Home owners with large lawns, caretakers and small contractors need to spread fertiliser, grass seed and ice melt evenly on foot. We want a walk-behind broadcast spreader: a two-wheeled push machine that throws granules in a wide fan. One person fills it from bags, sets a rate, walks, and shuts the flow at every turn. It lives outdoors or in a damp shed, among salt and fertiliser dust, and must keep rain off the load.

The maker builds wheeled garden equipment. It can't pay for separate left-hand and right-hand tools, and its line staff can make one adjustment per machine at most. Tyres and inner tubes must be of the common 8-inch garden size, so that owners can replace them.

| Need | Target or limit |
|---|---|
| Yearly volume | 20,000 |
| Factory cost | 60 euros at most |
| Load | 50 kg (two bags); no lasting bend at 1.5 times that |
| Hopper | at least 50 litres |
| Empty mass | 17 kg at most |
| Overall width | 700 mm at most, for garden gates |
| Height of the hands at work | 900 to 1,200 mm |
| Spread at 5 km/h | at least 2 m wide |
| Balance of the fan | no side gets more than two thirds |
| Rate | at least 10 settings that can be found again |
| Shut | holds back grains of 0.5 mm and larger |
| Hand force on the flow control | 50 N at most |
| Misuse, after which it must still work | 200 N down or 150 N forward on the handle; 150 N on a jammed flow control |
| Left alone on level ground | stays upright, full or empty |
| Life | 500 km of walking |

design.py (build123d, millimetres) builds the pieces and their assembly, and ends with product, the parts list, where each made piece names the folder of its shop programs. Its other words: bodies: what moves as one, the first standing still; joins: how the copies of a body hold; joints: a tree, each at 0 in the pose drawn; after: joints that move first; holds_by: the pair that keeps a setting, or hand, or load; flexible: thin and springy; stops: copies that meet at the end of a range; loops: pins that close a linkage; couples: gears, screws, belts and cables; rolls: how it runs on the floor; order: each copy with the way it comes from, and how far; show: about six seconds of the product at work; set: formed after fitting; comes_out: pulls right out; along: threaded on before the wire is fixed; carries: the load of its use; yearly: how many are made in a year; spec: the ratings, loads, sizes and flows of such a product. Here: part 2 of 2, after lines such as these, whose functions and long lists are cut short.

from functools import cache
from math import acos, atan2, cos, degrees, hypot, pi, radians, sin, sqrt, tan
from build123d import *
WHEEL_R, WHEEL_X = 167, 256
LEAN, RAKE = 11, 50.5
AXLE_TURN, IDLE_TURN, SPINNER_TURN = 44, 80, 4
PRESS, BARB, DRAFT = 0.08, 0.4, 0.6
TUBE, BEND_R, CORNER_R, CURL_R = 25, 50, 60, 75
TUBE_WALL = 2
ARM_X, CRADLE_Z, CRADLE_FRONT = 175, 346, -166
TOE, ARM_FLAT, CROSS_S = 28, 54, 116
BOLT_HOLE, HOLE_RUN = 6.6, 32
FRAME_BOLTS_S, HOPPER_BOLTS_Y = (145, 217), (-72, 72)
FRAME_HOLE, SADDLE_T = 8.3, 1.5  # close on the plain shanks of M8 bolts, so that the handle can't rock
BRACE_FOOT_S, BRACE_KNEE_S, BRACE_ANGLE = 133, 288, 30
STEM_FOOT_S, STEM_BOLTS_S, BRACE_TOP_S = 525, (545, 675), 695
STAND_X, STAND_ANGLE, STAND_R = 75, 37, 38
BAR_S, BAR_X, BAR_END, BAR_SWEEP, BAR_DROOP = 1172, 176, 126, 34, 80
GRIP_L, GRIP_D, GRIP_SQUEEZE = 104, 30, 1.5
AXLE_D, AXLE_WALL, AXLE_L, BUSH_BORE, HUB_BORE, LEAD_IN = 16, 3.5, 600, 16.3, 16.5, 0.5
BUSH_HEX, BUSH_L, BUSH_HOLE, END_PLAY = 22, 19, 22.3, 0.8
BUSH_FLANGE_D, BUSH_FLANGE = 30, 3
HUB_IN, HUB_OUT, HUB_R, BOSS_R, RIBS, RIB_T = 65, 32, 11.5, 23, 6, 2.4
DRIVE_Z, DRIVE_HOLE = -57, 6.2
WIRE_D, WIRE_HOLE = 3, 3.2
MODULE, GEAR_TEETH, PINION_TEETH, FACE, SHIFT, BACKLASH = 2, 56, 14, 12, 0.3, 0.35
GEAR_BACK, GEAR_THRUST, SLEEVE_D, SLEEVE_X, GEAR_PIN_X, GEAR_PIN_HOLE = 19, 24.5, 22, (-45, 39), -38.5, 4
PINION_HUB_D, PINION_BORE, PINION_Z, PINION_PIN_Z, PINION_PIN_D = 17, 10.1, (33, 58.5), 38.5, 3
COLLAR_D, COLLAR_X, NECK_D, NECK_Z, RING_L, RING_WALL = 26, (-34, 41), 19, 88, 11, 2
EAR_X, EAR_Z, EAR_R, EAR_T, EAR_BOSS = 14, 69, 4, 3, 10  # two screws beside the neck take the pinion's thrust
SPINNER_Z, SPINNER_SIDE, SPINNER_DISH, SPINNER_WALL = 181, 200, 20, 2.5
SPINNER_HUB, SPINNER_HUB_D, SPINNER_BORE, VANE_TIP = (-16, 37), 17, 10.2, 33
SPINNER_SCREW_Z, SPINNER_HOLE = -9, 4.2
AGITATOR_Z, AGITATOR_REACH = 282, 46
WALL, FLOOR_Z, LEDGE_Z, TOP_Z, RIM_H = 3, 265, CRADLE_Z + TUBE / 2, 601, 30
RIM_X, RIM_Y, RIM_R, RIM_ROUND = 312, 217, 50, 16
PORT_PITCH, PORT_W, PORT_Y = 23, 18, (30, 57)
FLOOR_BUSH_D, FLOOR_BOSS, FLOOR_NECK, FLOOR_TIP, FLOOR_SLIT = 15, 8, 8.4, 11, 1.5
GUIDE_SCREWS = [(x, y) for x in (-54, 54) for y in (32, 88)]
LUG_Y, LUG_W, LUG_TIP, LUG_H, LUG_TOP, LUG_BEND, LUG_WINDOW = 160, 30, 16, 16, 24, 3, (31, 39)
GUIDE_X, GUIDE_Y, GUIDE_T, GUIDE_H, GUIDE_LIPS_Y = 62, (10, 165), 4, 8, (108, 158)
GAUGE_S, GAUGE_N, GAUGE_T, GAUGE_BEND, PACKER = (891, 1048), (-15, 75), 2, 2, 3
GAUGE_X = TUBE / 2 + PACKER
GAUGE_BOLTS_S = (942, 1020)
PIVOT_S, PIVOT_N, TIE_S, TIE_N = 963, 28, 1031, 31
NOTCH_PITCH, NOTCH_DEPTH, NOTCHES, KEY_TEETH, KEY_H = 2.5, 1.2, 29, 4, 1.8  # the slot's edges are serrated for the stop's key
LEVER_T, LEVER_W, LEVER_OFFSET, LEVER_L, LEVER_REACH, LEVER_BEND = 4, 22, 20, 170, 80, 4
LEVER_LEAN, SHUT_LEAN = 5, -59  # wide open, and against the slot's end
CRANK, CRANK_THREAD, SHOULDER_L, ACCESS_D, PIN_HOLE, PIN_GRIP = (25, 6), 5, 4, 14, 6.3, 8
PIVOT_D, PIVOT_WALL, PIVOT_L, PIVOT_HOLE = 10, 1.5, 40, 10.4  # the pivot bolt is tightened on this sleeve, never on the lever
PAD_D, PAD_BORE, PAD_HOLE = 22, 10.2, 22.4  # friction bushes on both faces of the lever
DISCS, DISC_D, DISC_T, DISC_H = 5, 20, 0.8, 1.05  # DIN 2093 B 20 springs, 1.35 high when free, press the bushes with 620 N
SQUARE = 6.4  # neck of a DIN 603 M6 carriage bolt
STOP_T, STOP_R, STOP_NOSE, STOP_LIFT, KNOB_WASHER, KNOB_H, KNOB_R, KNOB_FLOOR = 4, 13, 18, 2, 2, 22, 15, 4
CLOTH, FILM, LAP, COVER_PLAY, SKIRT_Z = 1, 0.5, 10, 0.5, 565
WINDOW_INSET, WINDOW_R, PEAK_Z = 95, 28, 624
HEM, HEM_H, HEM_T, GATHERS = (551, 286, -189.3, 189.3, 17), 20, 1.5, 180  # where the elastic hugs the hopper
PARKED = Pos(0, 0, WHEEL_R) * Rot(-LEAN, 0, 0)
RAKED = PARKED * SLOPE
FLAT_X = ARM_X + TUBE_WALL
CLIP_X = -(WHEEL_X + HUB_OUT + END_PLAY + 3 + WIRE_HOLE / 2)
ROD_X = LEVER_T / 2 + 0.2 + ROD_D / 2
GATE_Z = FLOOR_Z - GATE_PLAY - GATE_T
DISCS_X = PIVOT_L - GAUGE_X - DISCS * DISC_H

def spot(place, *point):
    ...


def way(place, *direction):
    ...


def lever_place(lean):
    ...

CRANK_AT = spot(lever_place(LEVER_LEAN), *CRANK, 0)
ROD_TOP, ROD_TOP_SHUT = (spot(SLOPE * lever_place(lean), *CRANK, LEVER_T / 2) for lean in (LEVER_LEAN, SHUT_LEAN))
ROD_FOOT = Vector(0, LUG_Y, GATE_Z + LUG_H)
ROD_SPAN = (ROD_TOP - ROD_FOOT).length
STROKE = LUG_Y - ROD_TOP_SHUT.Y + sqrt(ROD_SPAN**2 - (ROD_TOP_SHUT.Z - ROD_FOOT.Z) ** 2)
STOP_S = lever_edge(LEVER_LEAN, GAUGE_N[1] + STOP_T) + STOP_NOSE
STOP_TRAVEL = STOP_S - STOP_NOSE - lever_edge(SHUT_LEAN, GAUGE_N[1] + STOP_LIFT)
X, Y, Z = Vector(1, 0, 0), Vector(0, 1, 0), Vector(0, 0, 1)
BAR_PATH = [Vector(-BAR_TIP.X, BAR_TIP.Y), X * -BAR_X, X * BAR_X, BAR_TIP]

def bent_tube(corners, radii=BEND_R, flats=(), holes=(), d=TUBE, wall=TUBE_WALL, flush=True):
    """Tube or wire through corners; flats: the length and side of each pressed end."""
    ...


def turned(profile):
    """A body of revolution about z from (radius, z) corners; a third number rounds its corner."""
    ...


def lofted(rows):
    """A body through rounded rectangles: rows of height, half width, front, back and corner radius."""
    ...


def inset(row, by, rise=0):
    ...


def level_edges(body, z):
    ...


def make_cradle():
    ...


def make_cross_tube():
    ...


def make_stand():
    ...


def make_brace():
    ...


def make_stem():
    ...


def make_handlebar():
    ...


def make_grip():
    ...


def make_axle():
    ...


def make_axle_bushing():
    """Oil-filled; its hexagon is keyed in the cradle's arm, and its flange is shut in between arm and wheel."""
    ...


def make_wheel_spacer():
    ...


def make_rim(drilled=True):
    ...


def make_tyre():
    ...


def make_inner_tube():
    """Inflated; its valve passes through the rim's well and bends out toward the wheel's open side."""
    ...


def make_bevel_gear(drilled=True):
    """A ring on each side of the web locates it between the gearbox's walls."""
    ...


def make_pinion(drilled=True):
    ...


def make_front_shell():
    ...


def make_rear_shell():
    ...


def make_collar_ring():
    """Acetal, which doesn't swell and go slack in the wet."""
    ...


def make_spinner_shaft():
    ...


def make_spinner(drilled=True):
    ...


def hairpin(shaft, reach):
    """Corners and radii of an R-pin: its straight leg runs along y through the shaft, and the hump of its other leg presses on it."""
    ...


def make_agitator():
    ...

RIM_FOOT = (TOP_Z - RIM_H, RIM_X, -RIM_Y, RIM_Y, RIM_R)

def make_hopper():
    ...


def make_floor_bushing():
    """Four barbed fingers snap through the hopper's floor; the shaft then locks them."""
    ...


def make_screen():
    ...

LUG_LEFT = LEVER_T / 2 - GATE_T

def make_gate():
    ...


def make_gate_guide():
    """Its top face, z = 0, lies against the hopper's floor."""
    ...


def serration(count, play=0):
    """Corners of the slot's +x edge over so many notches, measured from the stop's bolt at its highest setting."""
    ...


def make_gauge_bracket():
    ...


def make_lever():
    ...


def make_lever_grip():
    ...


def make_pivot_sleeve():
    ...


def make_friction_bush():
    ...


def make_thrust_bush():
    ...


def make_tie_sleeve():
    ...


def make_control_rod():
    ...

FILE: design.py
def make_rate_stop():
    """Its toothed key drops into the slot's notches, and the knob keeps it there."""
    with BuildPart() as stop:
        with BuildSketch():
            Circle(STOP_R)
            Polygon((-10, 0), (-6, -STOP_NOSE), (6, -STOP_NOSE), (10, 0), align=None)
        extrude(amount=STOP_T, taper=2)
        with BuildSketch() as key:
            teeth = serration(KEY_TEETH, 0.2)
            Polygon(*teeth[::-1], *[(-x, y) for x, y in teeth], align=None)
            fillet(key.vertices(), 0.3)
        extrude(amount=-KEY_H)
        with BuildSketch():
            RectangleRounded(SQUARE + 0.3, SQUARE + 0.3, 0.5)
        extrude(amount=STOP_T, mode=Mode.SUBTRACT)
    return stop.part


KNOB_NUT = Pos(0, 0, KNOB_FLOOR) * Rot(0, 0, 30)

def make_knob():
    with BuildPart() as knob:
        add(turned([(BOLT_HOLE / 2, 0), (9.5, 0), (8.5, KNOB_H - 8), (BOLT_HOLE / 2, KNOB_H - 8)]))
        with BuildPart(mode=Mode.PRIVATE) as wing:
            with BuildSketch(Plane.XZ) as outline:
                Polygon((6, 0), (KNOB_R, 0), (KNOB_R - 1, KNOB_H), (9, KNOB_H), (6, KNOB_H - 8), align=None)
                fillet(outline.vertices().group_by(Axis.Y)[-1], 2.5)
            extrude(amount=2, both=True)
            with BuildSketch(Plane.YZ):
                Polygon((-1.9, 0), (1.9, 0), (1.4, KNOB_H), (-1.4, KNOB_H), align=None)
            extrude(amount=KNOB_R, mode=Mode.INTERSECT)
        with PolarLocations(0, 2):
            add(wing.part)
        add(KNOB_NUT * make_nut(), mode=Mode.SUBTRACT)  # moulded over an ISO 4032 M6 nut
    return knob.part


# Cover

CORNER = Vector(RIM_X - RIM_R, RIM_Y - RIM_R, SKIRT_Z)
SKIRT = inset((SKIRT_Z, *RIM_FOOT[1:]), -COVER_PLAY)
OPENING = (TOP_Z + CLOTH, RIM_X - WINDOW_INSET, WINDOW_INSET - RIM_Y, RIM_Y - WINDOW_INSET, WINDOW_R)


@cache
def cover_pad(t):
    """All that lies within t outside the cloth's inner face."""
    with BuildPart() as pad:
        add(lofted([inset(SKIRT, -t), inset(SKIRT, -t, TOP_Z + t - SKIRT_Z)]))
        fillet(level_edges(pad, TOP_Z + t), RIM_ROUND + t)
    return pad.part


def make_cover():
    """One cross-shaped cloth, whose four flaps hang over the hopper's rim."""
    with BuildPart() as cover:
        add(cover_pad(CLOTH))
        add(cover_pad(0), mode=Mode.SUBTRACT)
        with BuildSketch():
            with GridLocations(2 * (CORNER.X + RIM_R), 2 * (CORNER.Y + RIM_R), 2, 2):
                RectangleRounded(2 * RIM_R, 2 * RIM_R, 3)
            RectangleRounded(2 * OPENING[1], 2 * OPENING[3], WINDOW_R)
        extrude(amount=PEAK_Z, mode=Mode.SUBTRACT)
    return cover.part


def window_peak(t):
    return lofted([inset(OPENING, 0, t), (PEAK_Z + t, 14, -9, 9, 8)])


def make_window():
    """It laps the opening's edge, and is formed to a low peak that sheds rain."""
    with BuildPart() as window:
        with BuildSketch(Plane.XY.offset(OPENING[0])):
            Rectangle(2 * (OPENING[1] + LAP), 2 * (OPENING[3] + LAP))
        extrude(amount=FILM)
        add(window_peak(FILM))
        add(window_peak(0), mode=Mode.SUBTRACT)
    return window.part


def make_corner_patch():
    """It laps the top and two flaps and closes the corner between them."""
    with BuildPart() as patch:
        with Locations(-CORNER):
            add(cover_pad(2 * CLOTH))
            add(cover_pad(CLOTH), mode=Mode.SUBTRACT)
        with Locations((-LAP, -LAP, 0)):
            Box(2 * RIM_R, 2 * RIM_R, 2 * RIM_R, align=Align.MIN, mode=Mode.INTERSECT)
    return patch.part


def make_elastic():
    """Sewn into the skirt at full stretch; it draws in under the rim and gathers on the hopper's wall."""
    rows = [HEM, inset(SKIRT, HEM_T), inset(SKIRT, HEM_T, RIM_FOOT[0] - SKIRT_Z)]
    with BuildPart() as band:
        add(lofted([inset(HEM, -HEM_T, -HEM_T), inset(SKIRT, 0, -HEM_T), inset(SKIRT, 0, RIM_FOOT[0] - SKIRT_Z)]))
        with BuildSketch(Plane.XY.offset(HEM[0])):
            line = RectangleRounded(2 * HEM[1], 2 * HEM[3], HEM[4], mode=Mode.PRIVATE).wire()
            steps = [k / (2 * GATHERS) for k in range(2 * GATHERS)]
            Polygon(*[line @ u + (line % u).cross(Z) * (HEM_T + 0.5 + 2 * (k % 2)) for k, u in enumerate(steps)], align=None)
        extrude(amount=-HEM_H)
        add(lofted([inset(HEM, 0, -HEM_H), *rows]), mode=Mode.SUBTRACT)
    return band.part


# Standard parts

def hexagon(flats, low, high):
    """A chamfered hexagon between two heights."""
    r = flats / 2
    with BuildPart() as head:
        with BuildSketch(Plane.XY.offset(low)):
            RegularPolygon(r, 6, major_radius=False)
        extrude(amount=high - low)
        add(turned([(0, low), (r, low), (1.2 * r, low + 0.16 * r), (1.2 * r, high - 0.16 * r), (r, high), (0, high)]), mode=Mode.INTERSECT)
    return head.part


def shank(d, length, point=0.1):
    return turned([(0, 0), (d / 2, 0), (d / 2, d * point - length), (d * 0.4 - d * (point > 0.1) * 0.3, -length), (0, -length)])


def make_bolt(length, d=6, flats=10, head=4):
    return hexagon(flats, 0, head) + shank(d, length)


def make_nut():
    return hexagon(10, 0, 5.2) - shank(6, 12).moved(Pos(0, 0, 8))


def make_lock_nut(d, flats, metal, height):
    with BuildPart() as nut:
        add(hexagon(flats, 0, metal))
        add(turned([(0, metal), (flats * 0.47, metal), (flats * 0.4, height), (0, height)]))
        Hole(d / 2)
    return nut.part


def make_washer(bore, d, t):
    return turned([(bore / 2, 0), (d / 2, 0), (d / 2, t), (bore / 2, t)])


def make_saddle_washer():
    """Hollowed for a frame tube along x, whose crown lies at z = 0."""
    with BuildPart() as saddle:
        add(make_washer(8.4, 18, SADDLE_T + TUBE / 2).moved(Pos(0, 0, -TUBE / 2)))
        with Locations((0, 0, -TUBE / 2)):
            Cylinder(TUBE / 2, TUBE, rotation=(0, 90, 0), mode=Mode.SUBTRACT)
    return saddle.part


def make_disc_spring():
    """At its fitted height, with its rim on z = 0."""
    return turned([(PAD_BORE / 2, DISC_H - DISC_T), (DISC_D / 2, 0), (DISC_D / 2, DISC_T), (PAD_BORE / 2, DISC_H)])


def make_shoulder_screw():
    with BuildPart() as screw:
        add(turned([(0, 4.5), (5, 4.5), (5, 0), (3, 0), (3, -SHOULDER_L), (0, -SHOULDER_L)]))
        add(shank(CRANK_THREAD, SHOULDER_L + 6))
        add(hexagon(3, 2, 5), mode=Mode.SUBTRACT)
    return screw.part


def make_pan_screw(d, length, head_h, point=0.1, head=8):
    with BuildPart() as screw:
        add(turned([(0, 0), (head / 2, 0), (head / 2, 0.45 * head_h), (0.32 * head, head_h), (0, head_h)]))
        add(shank(d, length, point))
        with Locations((0, 0, head_h)), PolarLocations(0, 2, angular_range=180):
            Box(head / 2, 0.9, head_h, mode=Mode.SUBTRACT)
    return screw.part


def make_carriage_bolt():
    with BuildPart() as bolt:
        add(turned([(0, 0), (8, 0), (8, 0.8), (5, 2.6), (0, 3.5)]))
        with BuildSketch():
            RectangleRounded(SQUARE, SQUARE, 1)
        extrude(amount=-4)
        add(shank(6, 20))
    return bolt.part


def make_clevis_pin():
    groove = -PIN_GRIP - 0.75
    return turned([(0, 1.5), (4.5, 1.5), (4.5, 0), (3, 0), (3, -PIN_GRIP), (2.5, -PIN_GRIP), (2.5, groove), (3, groove), (3, -9.6), (2.6, -10), (0, -10)])


def make_e_clip():
    with BuildPart() as clip:
        with BuildSketch():
            Circle(5.5)
            Circle(2.5, mode=Mode.SUBTRACT)
            Rectangle(6, 4.2, align=(Align.MIN, Align.CENTER), mode=Mode.SUBTRACT)
        extrude(amount=0.7)
    return clip.part


def make_split_pin():
    """Its eye lies on +z, and its legs are spread under the gear's sleeve."""
    leg = SLEEVE_D / 2 - 0.3
    with BuildPart() as pin:
        add(turned([(0, leg + 2), (1.85, leg + 2), (1.85, -leg), (2.6, -leg - 1), (2.6, -leg - 5), (0, -leg - 3)]))
        with Locations((0, 0, leg + 3.4)):
            Torus(2.7, 1, rotation=(90, 0, 0))
    return pin.part


def make_end_cap():
    """A ribbed plug for 25 x 2 tube."""
    tip = (TUBE + PRESS) / 2 - TUBE_WALL
    ribs = [corner for z in (-3, -6, -9) for corner in ((tip - 1.5, z), (tip, z), (tip, z - 0.5), (tip - 1.5, z - 2))]
    return turned([(0, 3), (TUBE / 2, 3, 2), (TUBE / 2, 0), (tip - 1.5, 0), *ribs, (tip - 3, -11), (tip - 3, 0), (0, 0)])


def make_r_clip():
    return bent_tube(*hairpin(AXLE_D, 22), d=WIRE_D, wall=0)


def across(x, y=0, z=0, toward=1):
    """A place with its z axis along the axle, toward +x or -x."""
    return Plane((x, y, z), (0, 1, 0), (toward, 0, 0)).location


SIDES = (-1, 1)
ON_AXLE = PARKED * Rot(AXLE_TURN - 90, 0, 0)
DRIVE_WHEEL = ON_AXLE * across(WHEEL_X)
IDLE_WHEEL = PARKED * Rot(IDLE_TURN, 0, 0) * across(-WHEEL_X, toward=-1) * Rot(0, 0, 180)
ON_SHAFT = PARKED * Rot(0, 0, SPINNER_TURN)
BAR = RAKED * Pos(0, BAR_S, 0) * Rot(-BAR_DROOP, 0, 0)
GRIPS = [BAR * Plane(BAR_PATH[tip], z_dir=BAR_PATH[tip] - BAR_PATH[near]).location for tip, near in ((0, 1), (3, 2))]
STAND = RAKED * Pos(0, CROSS_S, 0) * Rot(-RAKE - STAND_ANGLE, 0, 0)
LEVER = RAKED * lever_place(LEVER_LEAN)
STOP = RAKED * Pos(0, STOP_S, GAUGE_N[1])
KNOB = STOP * Pos(0, 0, STOP_T + KNOB_WASHER) * Rot(0, 0, 40)
ROD = PARKED * Pos(ROD_FOOT + X * ROD_X) * Rot(degrees(atan2((ROD_TOP - ROD_FOOT).Z, (ROD_TOP - ROD_FOOT).Y)), 0, 0)
PIVOT, ROD_PIN = (PIVOT_S, PIVOT_N), (ROD_FOOT.Y, ROD_FOOT.Z)
GAUGE_BOLTS = [(s, 0) for s in GAUGE_BOLTS_S] + [(TIE_S, TIE_N)]
FRAME_SEATS = [RAKED * across(side * (ARM_X + TUBE / 2), s, 0, side) for side in SIDES for s in FRAME_BOLTS_S]
STEM_SEATS = [RAKED * across(side * 1.5 * TUBE, s, 0, side) for side in SIDES for s in STEM_BOLTS_S]
HOPPER_BOLTS = [(side * ARM_X, y) for side in SIDES for y in HOPPER_BOLTS_Y]
FLIP, ALONG_Y = Rot(180, 0, 0), Rot(-90, 0, 0)

if __name__ == "__main__":
    brace, grip, rim, tyre, inner_tube = make_brace(), make_grip(), make_rim(), make_tyre(), make_inner_tube()
    bushing, spacer, collar_ring = make_axle_bushing(), make_wheel_spacer(), make_collar_ring()
    patch, saddle, disc = make_corner_patch(), make_saddle_washer(), make_disc_spring()
    bolt, long_bolt, lock_nut, frame_nut = make_bolt(40), make_bolt(45), make_lock_nut(6, 10, 5.2, 7), make_lock_nut(8, 13, 6, 8)
    frame_bolt, stem_bolt = (make_bolt(length, 8, 13, 5.3) for length in (40, 90))
    guide_screw, gearbox_screw = make_pan_screw(4.2, 16, 3.5, 0.8), make_pan_screw(2.9, 13, 2.4, 0.8, 5.5)
    washer, wide_washer, packer = (make_washer(6.4, d, t) for d, t in ((12, 1.6), (18, 1.6), (17, PACKER)))

    assembly = Compound(children=[
        PARKED * make_cradle(),  # Cradle-1
        STAND * across(0) * Rot(0, 0, -90) * make_cross_tube(),  # Cross tube-1
        STAND * make_stand(),  # Stand-1
        *[RAKED * Pos(side * (ARM_X - TUBE), BRACE_FOOT_S, 0) * Rot(0, 90 - 90 * side, 0) * brace for side in SIDES],  # Brace
        *[RAKED * Pos(side * TUBE, BRACE_TOP_S, 0) * ALONG_Y * make_end_cap() for side in SIDES],  # End cap
        RAKED * Pos(0, STEM_FOOT_S, 0) * ALONG_Y * make_stem(),  # Stem-1
        BAR * make_handlebar(),  # Handlebar-1
        *[place * grip for place in GRIPS],  # Grip
        ON_AXLE * across(0) * make_axle(),  # Axle-1
        *[RAKED * across(side * FLAT_X, toward=side) * bushing for side in SIDES],  # Axle bushing
        *[PARKED * across(side * (FLAT_X + BUSH_FLANGE), toward=side) * spacer for side in SIDES],  # Wheel spacer
        *[place * rim for place in (IDLE_WHEEL, DRIVE_WHEEL)],  # Rim
        *[place * tyre for place in (IDLE_WHEEL, DRIVE_WHEEL)],  # Tyre
        *[place * inner_tube for place in (IDLE_WHEEL, DRIVE_WHEEL)],  # Inner tube
        PARKED * across(-WHEEL_X - HUB_OUT - END_PLAY, toward=-1) * make_washer(17, 30, 3),  # Axle washer-1
        ON_AXLE * across(CLIP_X) * Rot(0, 0, 180) * make_r_clip(),  # Wheel clip-1
        ON_AXLE * across(0) * make_bevel_gear(),  # Bevel gear-1
        ON_AXLE * across(GEAR_PIN_X) * ALONG_Y * make_split_pin(),  # Split pin-1
        ON_SHAFT * make_pinion(),  # Pinion-1
        ON_SHAFT * Pos(0, -8, PINION_PIN_Z) * ALONG_Y * make_washer(1.8, PINION_PIN_D, 16),  # Spring pin-1
        PARKED * make_front_shell(),  # Front shell-1
        PARKED * make_rear_shell(),  # Rear shell-1
        *[PARKED * across(x - side * (RING_L + 2), toward=side) * collar_ring for side, x in zip(SIDES, COLLAR_X)],  # Collar ring
        *[PARKED * Pos(side * EAR_X, -EAR_T, EAR_Z) * ALONG_Y * FLIP * gearbox_screw for side in SIDES],  # Gearbox screw
        ON_SHAFT * make_spinner_shaft(),  # Spinner shaft-1
        ON_SHAFT * Pos(0, 0, SPINNER_Z) * make_spinner(),  # Spinner-1
        ON_SHAFT * Pos(0, SPINNER_HUB_D / 2 - 0.15, SPINNER_Z + SPINNER_SCREW_Z) * ALONG_Y * make_pan_screw(4, 25, 3.1),  # Spinner screw-1
        ON_SHAFT * Pos(0, 0.15 - SPINNER_HUB_D / 2, SPINNER_Z + SPINNER_SCREW_Z) * ALONG_Y * FLIP * make_lock_nut(4, 7, 3.2, 5),  # Spinner nut-1
        ON_SHAFT * Pos(0, 0, AGITATOR_Z) * Rot(0, 0, 180) * make_agitator(),  # Agitator-1
        PARKED * make_hopper(),  # Hopper-1
        PARKED * Pos(0, 0, FLOOR_Z + FLOOR_BOSS) * make_floor_bushing(),  # Floor bushing-1
        PARKED * Pos(0, 0, LEDGE_Z + WALL) * make_screen(),  # Screen-1
        PARKED * Pos(0, LUG_Y, GATE_Z) * make_gate(),  # Gate-1
        PARKED * Pos(0, 0, FLOOR_Z) * make_gate_guide(),  # Gate guide-1
        *[PARKED * Pos(x, y, FLOOR_Z - GUIDE_T) * FLIP * guide_screw for x, y in GUIDE_SCREWS],  # Guide screw
        RAKED * Pos(0, PIVOT_S, 0) * make_gauge_bracket(),  # Gauge bracket-1
        LEVER * make_lever(),  # Lever-1
        LEVER * Pos(LEVER_L - LEVER_T / 2, LEVER_OFFSET, LEVER_REACH) * make_lever_grip(),  # Lever grip-1
        RAKED * across(-GAUGE_X, *PIVOT) * make_pivot_sleeve(),  # Pivot sleeve-1
        RAKED * across(-GAUGE_X, *PIVOT) * make_friction_bush(),  # Friction bush-1
        RAKED * across(LEVER_T / 2, *PIVOT) * make_thrust_bush(),  # Thrust bush-1
        *[RAKED * across(DISCS_X + (k + k % 2) * DISC_H, *PIVOT, (-1) ** k) * disc for k in range(DISCS)],  # Disc spring
        RAKED * across(PIVOT_L - GAUGE_X, *PIVOT) * wide_washer,  # Pivot washer-1
        RAKED * across(PIVOT_L - GAUGE_X + 1.6, *PIVOT) * make_bolt(55),  # Pivot bolt-1
        RAKED * across(-GAUGE_X, TIE_S, TIE_N) * make_tie_sleeve(),  # Tie sleeve-1
        ROD * make_control_rod(),  # Control rod-1
        RAKED * across(LEVER_T / 2 + SHOULDER_L, CRANK_AT.Y, CRANK_AT.Z) * make_shoulder_screw(),  # Crank screw-1
        PARKED * across(-LEVER_T / 2 - 0.1, *ROD_PIN, -1) * make_clevis_pin(),  # Clevis pin-1
        PARKED * across(PIN_GRIP - LEVER_T / 2 - 0.075, *ROD_PIN) * Rot(0, 0, 180) * make_e_clip(),  # E-clip-1
        PARKED * across(LUG_LEFT, *ROD_PIN, -1) * make_washer(6.1, 12, 1),  # Gate washer-1
        STOP * make_rate_stop(),  # Rate stop-1
        STOP * Pos(0, 0, -GAUGE_T) * FLIP * make_carriage_bolt(),  # Stop bolt-1
        STOP * Pos(0, 0, STOP_T) * make_washer(6.6, 22, KNOB_WASHER),  # Knob washer-1
        KNOB * make_knob(),  # Knob-1
        KNOB * KNOB_NUT * make_nut(),  # Knob nut-1
        PARKED * make_cover(),  # Cover-1
        PARKED * make_window(),  # Window-1
        PARKED * make_elastic(),  # Elastic hem-1
        *[PARKED * Pos(x * CORNER.X, y * CORNER.Y, CORNER.Z) * Rot(0, 0, 90 * k) * patch for k, (x, y) in enumerate(((1, 1), (-1, 1), (-1, -1), (1, -1)))],  # Corner patch
        *[seat * saddle for seat in FRAME_SEATS + STEM_SEATS],  # Saddle washer
        *[seat * Pos(0, 0, -TUBE - 2 * TUBE_WALL) * FLIP * frame_bolt for seat in FRAME_SEATS],  # Frame bolt
        *[seat * Pos(0, 0, SADDLE_T) * stem_bolt for seat in STEM_SEATS[2:]],  # Stem bolt
        *[seat * Pos(0, 0, SADDLE_T) * frame_nut for seat in FRAME_SEATS + STEM_SEATS[:2]],  # Frame nut
        *[PARKED * Pos(x, y, LEDGE_Z + WALL) * wide_washer for x, y in HOPPER_BOLTS],  # Hopper washer
        *[PARKED * Pos(x, y, LEDGE_Z + WALL + 1.6) * bolt for x, y in HOPPER_BOLTS],  # Bolt
        *[PARKED * Pos(x, y, CRADLE_Z - TUBE / 2) * FLIP * lock_nut for x, y in HOPPER_BOLTS],  # Lock nut
        DRIVE_WHEEL * Pos(0, HUB_R - 0.38, DRIVE_Z) * ALONG_Y * make_bolt(35),  # Drive bolt-1
        DRIVE_WHEEL * Pos(0, 0.38 - HUB_R, DRIVE_Z) * ALONG_Y * FLIP * lock_nut,  # Lock nut-5
        *[RAKED * across(side * TUBE / 2, s, 0, side) * packer for s in GAUGE_BOLTS_S for side in SIDES],  # Packing washer
        *[RAKED * across(GAUGE_X + GAUGE_T, s, n) * long_bolt for s, n in GAUGE_BOLTS],  # Gauge bolt
        *[RAKED * across(-GAUGE_X - GAUGE_T, s, n, -1) * washer for s, n in [*GAUGE_BOLTS, PIVOT]],  # Gauge washer
        *[RAKED * across(-GAUGE_X - GAUGE_T - 1.6, s, n, -1) * lock_nut for s, n in [*GAUGE_BOLTS, PIVOT]],  # Lock nut
    ])


ORANGE, BLACK = "#f57c20 paint", "#26282c plastic"


def made(name, material, finish, **more):
    return {name: {"folder": name.lower().replace(" ", "_"), "material": material, "finish": finish, **more}}


def copies(name, *numbers):
    return [f"{name}-{n}" for n in numbers]


def put(names, source, travel, **more):
    return {"put": [names] if isinstance(names, str) else names, "from": source, "travel": travel, **more}


def hex_bolt(name, d, length, thread):
    return {"bought": f"{name} hexagon bolt M{d} x {length}, 8.8, part threaded", "material": "bolt steel 23MnB4", "finish": "zinc steel",
            "threads": [{"male": True, "d": d, "pitch": {6: 1, 8: 1.25}[d], "from": [0, 0, thread - length], "to": [0, 0, -length]}]}


def group(name, first, *steps):
    return {"group": name, "steps": [{"put": [first]}, *steps]}


UP, BACK, UP_STEM, OFF_STEM = way(PARKED, 0, 0, 1), way(PARKED, 0, 1, 0), way(RAKED, 0, 1, 0), way(RAKED, 0, 0, 1)
AXLE_AT, PIN_WAY, SCREW_WAY = PARKED.position, way(DRIVE_WHEEL, 0, 1, 0), way(ON_SHAFT, 0, 1, 0)
SHUT = LEVER_LEAN - SHUT_LEAN

product = {
    "name": "Walk-behind broadcast spreader",
    "yearly": 20000,
    "pieces": {
        **made("Cradle", "mild steel S235", ORANGE),
        **made("Cross tube", "mild steel S235", ORANGE),
        **made("Stand", "mild steel S235", ORANGE),
        **made("Brace", "mild steel S235", ORANGE),
        **made("Stem", "mild steel S235", ORANGE),
        **made("Handlebar", "mild steel S235", ORANGE),
        **made("Grip", "rubber EPDM", "black rubber"),
        **made("Axle", "steel C45", "#c9b26b zinc steel"),
        **made("Axle bushing", "sintered bronze", "bronze"),
        **made("Wheel spacer", "PA6", BLACK),
        **made("Rim", "PP-GF30", "#17181a plastic"),
        **made("Bevel gear", "PA6", "#4a4d52 plastic"),
        **made("Pinion", "acetal (POM)", "white plastic"),
        **made("Front shell", "PA6-GF30", BLACK),
        **made("Rear shell", "PA6-GF30", BLACK),
        **made("Collar ring", "acetal (POM)", BLACK),
        **made("Spinner shaft", "stainless steel 304", "stainless steel"),
        **made("Spinner", "PP", BLACK),
        **made("Agitator", "stainless spring steel 301", "stainless steel", flexible=True),
        **made("Hopper", "PP", "#30343b plastic"),
        **made("Floor bushing", "acetal (POM)", BLACK),
        **made("Screen", "PP", BLACK),
        **made("Gate", "stainless steel 304", "stainless steel"),
        **made("Gate guide", "PP-GF30", BLACK),
        **made("Gauge bracket", "structural steel S355", ORANGE),
        **made("Lever", "structural steel S355", ORANGE),
        **made("Lever grip", "rubber EPDM", "black rubber"),
        **made("Pivot sleeve", "mild steel S235", "zinc steel"),
        **made("Friction bush", "acetal (POM)", BLACK),
        **made("Thrust bush", "acetal (POM)", BLACK),
        **made("Tie sleeve", "mild steel S235", "zinc steel"),
        **made("Control rod", "mild steel S235", ORANGE),
        **made("Rate stop", "PA6-GF30", BLACK),
        **made("Knob", "PA6-GF30", BLACK),
        **made("Cover", "fabric", "#363a44 fabric"),
        **made("Corner patch", "fabric", "#2a2c33 fabric"),
        **made("Window", "PVC", "clear", flexible=True),
        "Elastic hem": {"bought": "woven elastic tape 60 x 1.5, cut 1500 long, stretches to 2400", "material": "fabric", "finish": "#24262b fabric", "grams": 60},
        "Tyre": {"bought": "turf tyre 100/65-8 (13 x 4.00-8), 172 kPa", "material": "rubber NR", "finish": "black rubber", "grams": 1050},
        "Inner tube": {"bought": "inner tube 90/65-8 for 13 inch tyres, with bent TR87 valve, 8V1 thread and cap", "material": "rubber", "finish": "black rubber", "grams": 190},
        "Axle washer": {"bought": "ISO7089 M16", "finish": "#c9b26b zinc steel"},
        "Wheel clip": {"bought": "R-clip 3 mm for a 16 mm shaft", "material": "spring steel", "finish": "zinc steel", "flexible": True},
        "Split pin": {"bought": "ISO 1234 split pin 4 x 32", "material": "mild steel S235", "finish": "zinc steel", "set": True},
        "Spring pin": {"bought": "ISO 8752 spring pin 3 x 16", "material": "spring steel", "finish": "zinc steel"},
        "Spinner screw": {"bought": "ISO7045 M4x25", "finish": "zinc steel"},
        "Spinner nut": {"bought": "ISO10511 M4", "finish": "zinc steel"},
        "Guide screw": {"bought": "TAPPING 4.2x16", "finish": "zinc steel"},
        "Gearbox screw": {"bought": "TAPPING 2.9x13", "finish": "stainless steel"},
        "Disc spring": {"bought": "DIN 2093 disc spring B 20, 20 x 10.2 x 0.8, free height 1.35", "material": "stainless spring steel 301", "finish": "stainless steel"},
        "Pivot washer": {"bought": "ISO 7093 large washer M6", "material": "stainless steel 304", "finish": "stainless steel"},
        "Pivot bolt": hex_bolt("ISO 4014", 6, 55, 18),
        "Crank screw": {"bought": "socket shoulder screw 6 x 4, M5 x 6, with thread lock patch", "material": "bolt steel 23MnB4", "finish": "zinc steel",
                        "threads": [{"male": True, "d": CRANK_THREAD, "pitch": 0.8, "from": [0, 0, -SHOULDER_L], "to": [0, 0, -SHOULDER_L - 6]}]},
        "Clevis pin": {"bought": "grooved clevis pin 6 x 10", "material": "mild steel S235", "finish": "zinc steel"},
        "E-clip": {"bought": "DIN6799 5", "finish": "stainless steel"},
        "Gate washer": {"bought": "DIN 988 shim 6 x 12 x 1", "material": "stainless steel 304", "finish": "stainless steel"},
        "Stop bolt": {"bought": "DIN 603 carriage bolt M6 x 20", "material": "mild steel S235", "finish": "zinc steel", "threads": [{"male": True, "d": 6, "pitch": 1, "from": [0, 0, -4], "to": [0, 0, -20]}]},
        "Knob washer": {"bought": "DIN 440 washer M6", "material": "mild steel S235", "finish": "zinc steel"},
        "Knob nut": {"bought": "ISO4032 M6", "finish": "zinc steel"},
        "Bolt": {"bought": "ISO4017 M6x40", "finish": "stainless steel"},
        "Drive bolt": {"bought": "ISO4017 M6x35", "finish": "zinc steel"},
        "Frame bolt": hex_bolt("ISO 4014", 8, 40, 22),
        "Stem bolt": hex_bolt("DIN 931", 8, 90, 22),
        "Frame nut": {"bought": "DIN 985 nylon-insert lock nut M8", "material": "cold-heading steel C10C", "finish": "zinc steel",
                      "threads": [{"male": False, "d": 8, "pitch": 1.25, "from": [0, 0, 0], "to": [0, 0, 8]}]},
        "Saddle washer": {"bought": "saddle washer M8 for 25 tube", "material": "mild steel S235", "finish": "zinc steel"},
        "End cap": {"bought": "ribbed plug for 25 x 2 tube", "material": "LDPE", "finish": BLACK},
        "Gauge bolt": hex_bolt("ISO 4014", 6, 45, 18),
        "Lock nut": {"bought": "ISO7040 M6", "finish": "zinc steel"},
        "Gauge washer": {"bought": "ISO7089 M6", "finish": "zinc steel"},
        "Hopper washer": {"bought": "ISO 7093 large washer M6", "material": "stainless steel 304", "finish": "stainless steel"},
        "Packing washer": {"bought": "DIN 7349 thick washer M6", "material": "mild steel S235", "finish": "zinc steel"},
    },
    "bodies": {
        "frame": ["Cradle-1"],
        "axle": ["Axle-1", "Bevel gear-1", "Split pin-1", "Rim-2", "Tyre-2", "Inner tube-2", "Drive bolt-1", "Lock nut-5", "Axle washer-1", "Wheel clip-1"],
        "idle wheel": ["Rim-1", "Tyre-1", "Inner tube-1"],
        "spinner": ["Spinner shaft-1", "Pinion-1", "Spring pin-1", "Spinner-1", "Spinner screw-1", "Spinner nut-1", "Agitator-1"],
        "lever": ["Lever-1", "Lever grip-1", "Crank screw-1"],
        "rod": ["Control rod-1"],
        "gate": ["Gate-1", "Clevis pin-1", "E-clip-1", "Gate washer-1"],
        "stop bolt": ["Stop bolt-1"],
        "stop": ["Rate stop-1", "Knob washer-1"],
        "knob": ["Knob-1", "Knob nut-1"],
    },
    "joins": [
        ["Cross tube-1", "Cradle-1", "weld"], ["Stand-1", "Cross tube-1", "weld"], ["Handlebar-1", "Stem-1", "weld"],  # MIG, all round
        *[[grip, "Handlebar-1", "press"] for grip in copies("Grip", 1, 2)], ["Lever grip-1", "Lever-1", "press"],
        *[[f"End cap-{n}", f"Brace-{n}", "press"] for n in (1, 2)],
        *[[f"Tyre-{n}", f"Rim-{n}", "press"] for n in (1, 2)],  # it is the air in the inner tube that presses the beads on the rim
        *[[ring, shell, "snap"] for ring in copies("Collar ring", 1, 2) for shell in ("Front shell-1", "Rear shell-1")],
        ["Spring pin-1", "Spinner shaft-1", "press"], ["Agitator-1", "Spinner shaft-1", "snap"], ["Wheel clip-1", "Axle-1", "snap"],
        ["Floor bushing-1", "Hopper-1", "snap"], ["Screen-1", "Hopper-1", "rests"], ["Knob-1", "Knob nut-1", "overmould"],
        ["Elastic hem-1", "Hopper-1", "press"],  # its stretch grips the wall all round
        *[[piece, "Cover-1", "sew"] for piece in ("Window-1", "Elastic hem-1", *copies("Corner patch", 1, 2, 3, 4))],
    ],
    "joints": [
        {"name": "drive wheel", "type": "hinge", "on": "frame", "moves": "axle", "at": AXLE_AT, "axis": X},
        {"name": "idle wheel", "type": "hinge", "on": "frame", "moves": "idle wheel", "at": AXLE_AT - X * WHEEL_X, "axis": X},
        {"name": "spin", "type": "hinge", "on": "frame", "moves": "spinner", "at": spot(PARKED, 0, 0, NECK_Z), "axis": UP},
        {"name": "lever", "type": "hinge", "on": "frame", "moves": "lever", "at": spot(RAKED, 0, PIVOT_S, PIVOT_N), "axis": X, "range": [0, SHUT], "holds_by": ["Thrust bush-1", "Lever-1"]},
        {"name": "rod", "type": "hinge", "on": "lever", "moves": "rod", "at": spot(PARKED, *ROD_TOP), "axis": X},
        {"name": "gate", "type": "slide", "on": "frame", "moves": "gate", "at": spot(PARKED, 0, LUG_Y, GATE_Z), "axis": -BACK, "range": [0, STROKE]},
        {"name": "rate", "type": "slide", "on": "frame", "moves": "stop bolt", "at": STOP.position, "axis": -UP_STEM, "range": [0, STOP_TRAVEL],
         "after": {"lever": SHUT, "knob": STOP_LIFT * 360, "lift": STOP_LIFT}, "holds_by": ["Rate stop-1", "Gauge bracket-1"]},
        {"name": "lift", "type": "slide", "on": "stop bolt", "moves": "stop", "at": STOP.position, "axis": OFF_STEM, "range": [0, STOP_LIFT],
         "after": {"lever": SHUT, "knob": STOP_LIFT * 360}, "holds_by": "hand"},  # with the knob slack, the stop is lifted and drops back into the notches
        {"name": "knob", "type": "screw", "on": "stop bolt", "moves": "knob", "at": KNOB.position, "axis": OFF_STEM, "pitch": 1, "range": [0, 8 * 360], "comes_out": True},
    ],
    "stops": [
        {"joint": "lever", "at": 0, "between": ["Lever-1", "Rate stop-1"]},
        {"joint": "lever", "at": SHUT, "between": ["Lever-1", "Gauge bracket-1"]},
        {"joint": "rate", "at": 0, "between": ["Stop bolt-1", "Gauge bracket-1"]},
        {"joint": "rate", "at": STOP_TRAVEL, "between": ["Rate stop-1", "Lever-1"]},
        {"joint": "lift", "at": 0, "between": ["Rate stop-1", "Gauge bracket-1"]},
        {"joint": "lift", "at": STOP_LIFT, "between": ["Knob washer-1", "Knob-1"]},
    ],
    "loops": [{"between": ["rod", "gate"], "at": spot(PARKED, *ROD_FOOT), "axis": X}],
    "couples": [{"follows": "spin", "drive": "drive wheel", "ratio": -GEAR_TEETH / PINION_TEETH, "between": ["Pinion-1", "Bevel gear-1"]}],
    "rolls": {"along": -Y, "wheels": [["drive wheel", "Tyre-2"], ["idle wheel", "Tyre-1"]]},

    "order": [  # the welded pieces are welded and coated before anything is fitted to them
        {"put": ["Cradle-1"]},

        put("Cross tube-1", -OFF_STEM, 40, turn={"at": STAND.position, "axis": OFF_STEM, "angle": 22}),
        put("Stand-1", way(STAND, 0, 1, 0), 30),
        put(copies("Brace", 1, 2), -OFF_STEM, 50),
        *[step for side, pair in zip(SIDES, ((1, 2), (3, 4))) for step in (
            put(copies("Frame bolt", *pair), X * -side, 45), put(copies("Saddle washer", *pair), X * side, 20), put(copies("Frame nut", *pair), X * side, 20))],
        group("handle", "Stem-1", put("Handlebar-1", UP_STEM, 30),
              *[put(f"Grip-{n}", way(place, 0, 0, 1), GRIP_L) for n, place in enumerate(GRIPS, 1)]),
        put("@handle", UP_STEM, 120),
        put(copies("Saddle washer", 7, 8), X, 10), put(copies("Stem bolt", 1, 2), X, 95),
        put(copies("Saddle washer", 5, 6), -X, 20), put(copies("Frame nut", 5, 6), -X, 20), put(copies("End cap", 1, 2), UP_STEM, 20),
        put("Axle bushing-1", -X, 25), put("Axle bushing-2", X, 25),
        group("pinion shaft", "Spinner shaft-1", put("Pinion-1", -UP, 35), put("Spring pin-1", SCREW_WAY, 20)),
        group("gearbox", "Bevel gear-1", put("@pinion shaft", UP, 40), put("Front shell-1", -BACK, 70), put("Rear shell-1", BACK, 70),  # packed with grease
              put("Collar ring-1", -X, 30), put("Collar ring-2", X, 20), put(copies("Gearbox screw", 1, 2), -BACK, 20),
              put("Spinner-1", UP, 130), put("Spinner screw-1", SCREW_WAY, 30), put("Spinner nut-1", -SCREW_WAY, 12)),
        put("@gearbox", -BACK, 300),
        put("Axle-1", X, 510),
        put("Split pin-1", PIN_WAY, 35),
        put("Wheel spacer-1", -X, 140), put("Wheel spacer-2", X, 140),
        *[group(f"wheel {n}", f"Rim-{n}", put(f"Inner tube-{n}", X * side, 105), put(f"Tyre-{n}", X * side, 105))
          for n, side in enumerate(SIDES, 1)],  # each bead is levered over the lip by way of the well, and the tube goes in flat between the two
        put("@wheel 1", -X, 120), put("Axle washer-1", -X, 20), put("Wheel clip-1", PIN_WAY, 40),
        put("@wheel 2", X, 120),
        {"put": ["Drive bolt-1"], "path": [PIN_WAY * 42, OFF_STEM * -40, X * -40]}, {"put": ["Lock nut-5"], "path": [PIN_WAY * -30, X * -40]},
        group("slide", "Gate guide-1", put("Gate-1", BACK, 115)),
        group("hopper", "Hopper-1", put("Floor bushing-1", UP, 15), put("@slide", -UP, 30), put(copies("Guide screw", 1, 2, 3, 4), -UP, 20)),
        put("@hopper", UP, 120),
        put(copies("Hopper washer", 1, 2, 3, 4), UP, 250), put(copies("Bolt", 1, 2, 3, 4), UP, 45), put(copies("Lock nut", 1, 2, 3, 4), -UP, 20),
        put("Agitator-1", SCREW_WAY, 53),
        group("knob", "Knob nut-1", put("Knob-1", OFF_STEM, 25)),  # the knob is moulded round its nut
        group("lever", "Lever-1", put("Lever grip-1", -X, 60)),
        group("pivot", "Pivot bolt-1", put("Pivot washer-1", -X, 60), put("Pivot sleeve-1", -X, 60),
              *[put(f"Disc spring-{n}", -X, 60) for n in range(DISCS, 0, -1)], put("Thrust bush-1", -X, 60)),
        group("gauge", "Gauge bracket-1", put("Stop bolt-1", -OFF_STEM, 120), put("Rate stop-1", OFF_STEM, 25), put("Knob washer-1", OFF_STEM, 25), put("@knob", OFF_STEM, 25),
              {"put": ["@lever"], "path": [UP_STEM * -12, OFF_STEM * 80]}, put(["Friction bush-1", "Tie sleeve-1"], -OFF_STEM, 60),
              put("@pivot", X, 60), put("Gauge bolt-3", X, 50), put(copies("Gauge washer", 3, 4), -X, 15), put(copies("Lock nut", 8, 9), -X, 15)),
        put("@gauge", OFF_STEM, 40),
        put(copies("Packing washer", 1, 2, 3, 4), -OFF_STEM, 30),
        put(copies("Gauge bolt", 1, 2), X, 50), put(copies("Gauge washer", 1, 2), -X, 15), put(copies("Lock nut", 6, 7), -X, 15),
        put("Control rod-1", way(ROD, 0, 1, 0), ROD_SPAN + 120), put("Crank screw-1", X, 25),
        put("Gate washer-1", BACK, 30), put("Clevis pin-1", -X, 15), put("E-clip-1", BACK, 30),
        put("Screen-1", UP, 250),
        group("cover", "Cover-1", put("Window-1", UP, 20), put(copies("Corner patch", 1, 2, 3, 4), UP, 40), put("Elastic hem-1", -UP, 25)),
        put("@cover", UP, 80),  # its hem is stretched over one corner of the rim after the other
    ],
    "show": [{"move": {"lever": SHUT}, "seconds": 1}, {"move": {"roll": 200, "lever": 0}, "seconds": 1},
             {"move": {"roll": 1000}, "seconds": 3, "steady": True}, {"move": {"roll": 1150, "lever": SHUT}, "seconds": 1}],
    "carries": [{"on": ["Hopper-1"], "newtons": 560}],
    "spec": {"use": "outdoor", "work": [{"drive": "lever", "by": "hand", "out": "gate", "travel": PORT_Y[1] - PORT_Y[0], "newtons": 30}],
             "loads": [{"joint": "lever", "newtons": 150}, {"joint": "spin", "newton_metres": 1},
                       {"on": "Handlebar-1", "newtons": 150, "way": -Y}, {"on": "Handlebar-1", "newtons": 200, "way": -Z}]},
}
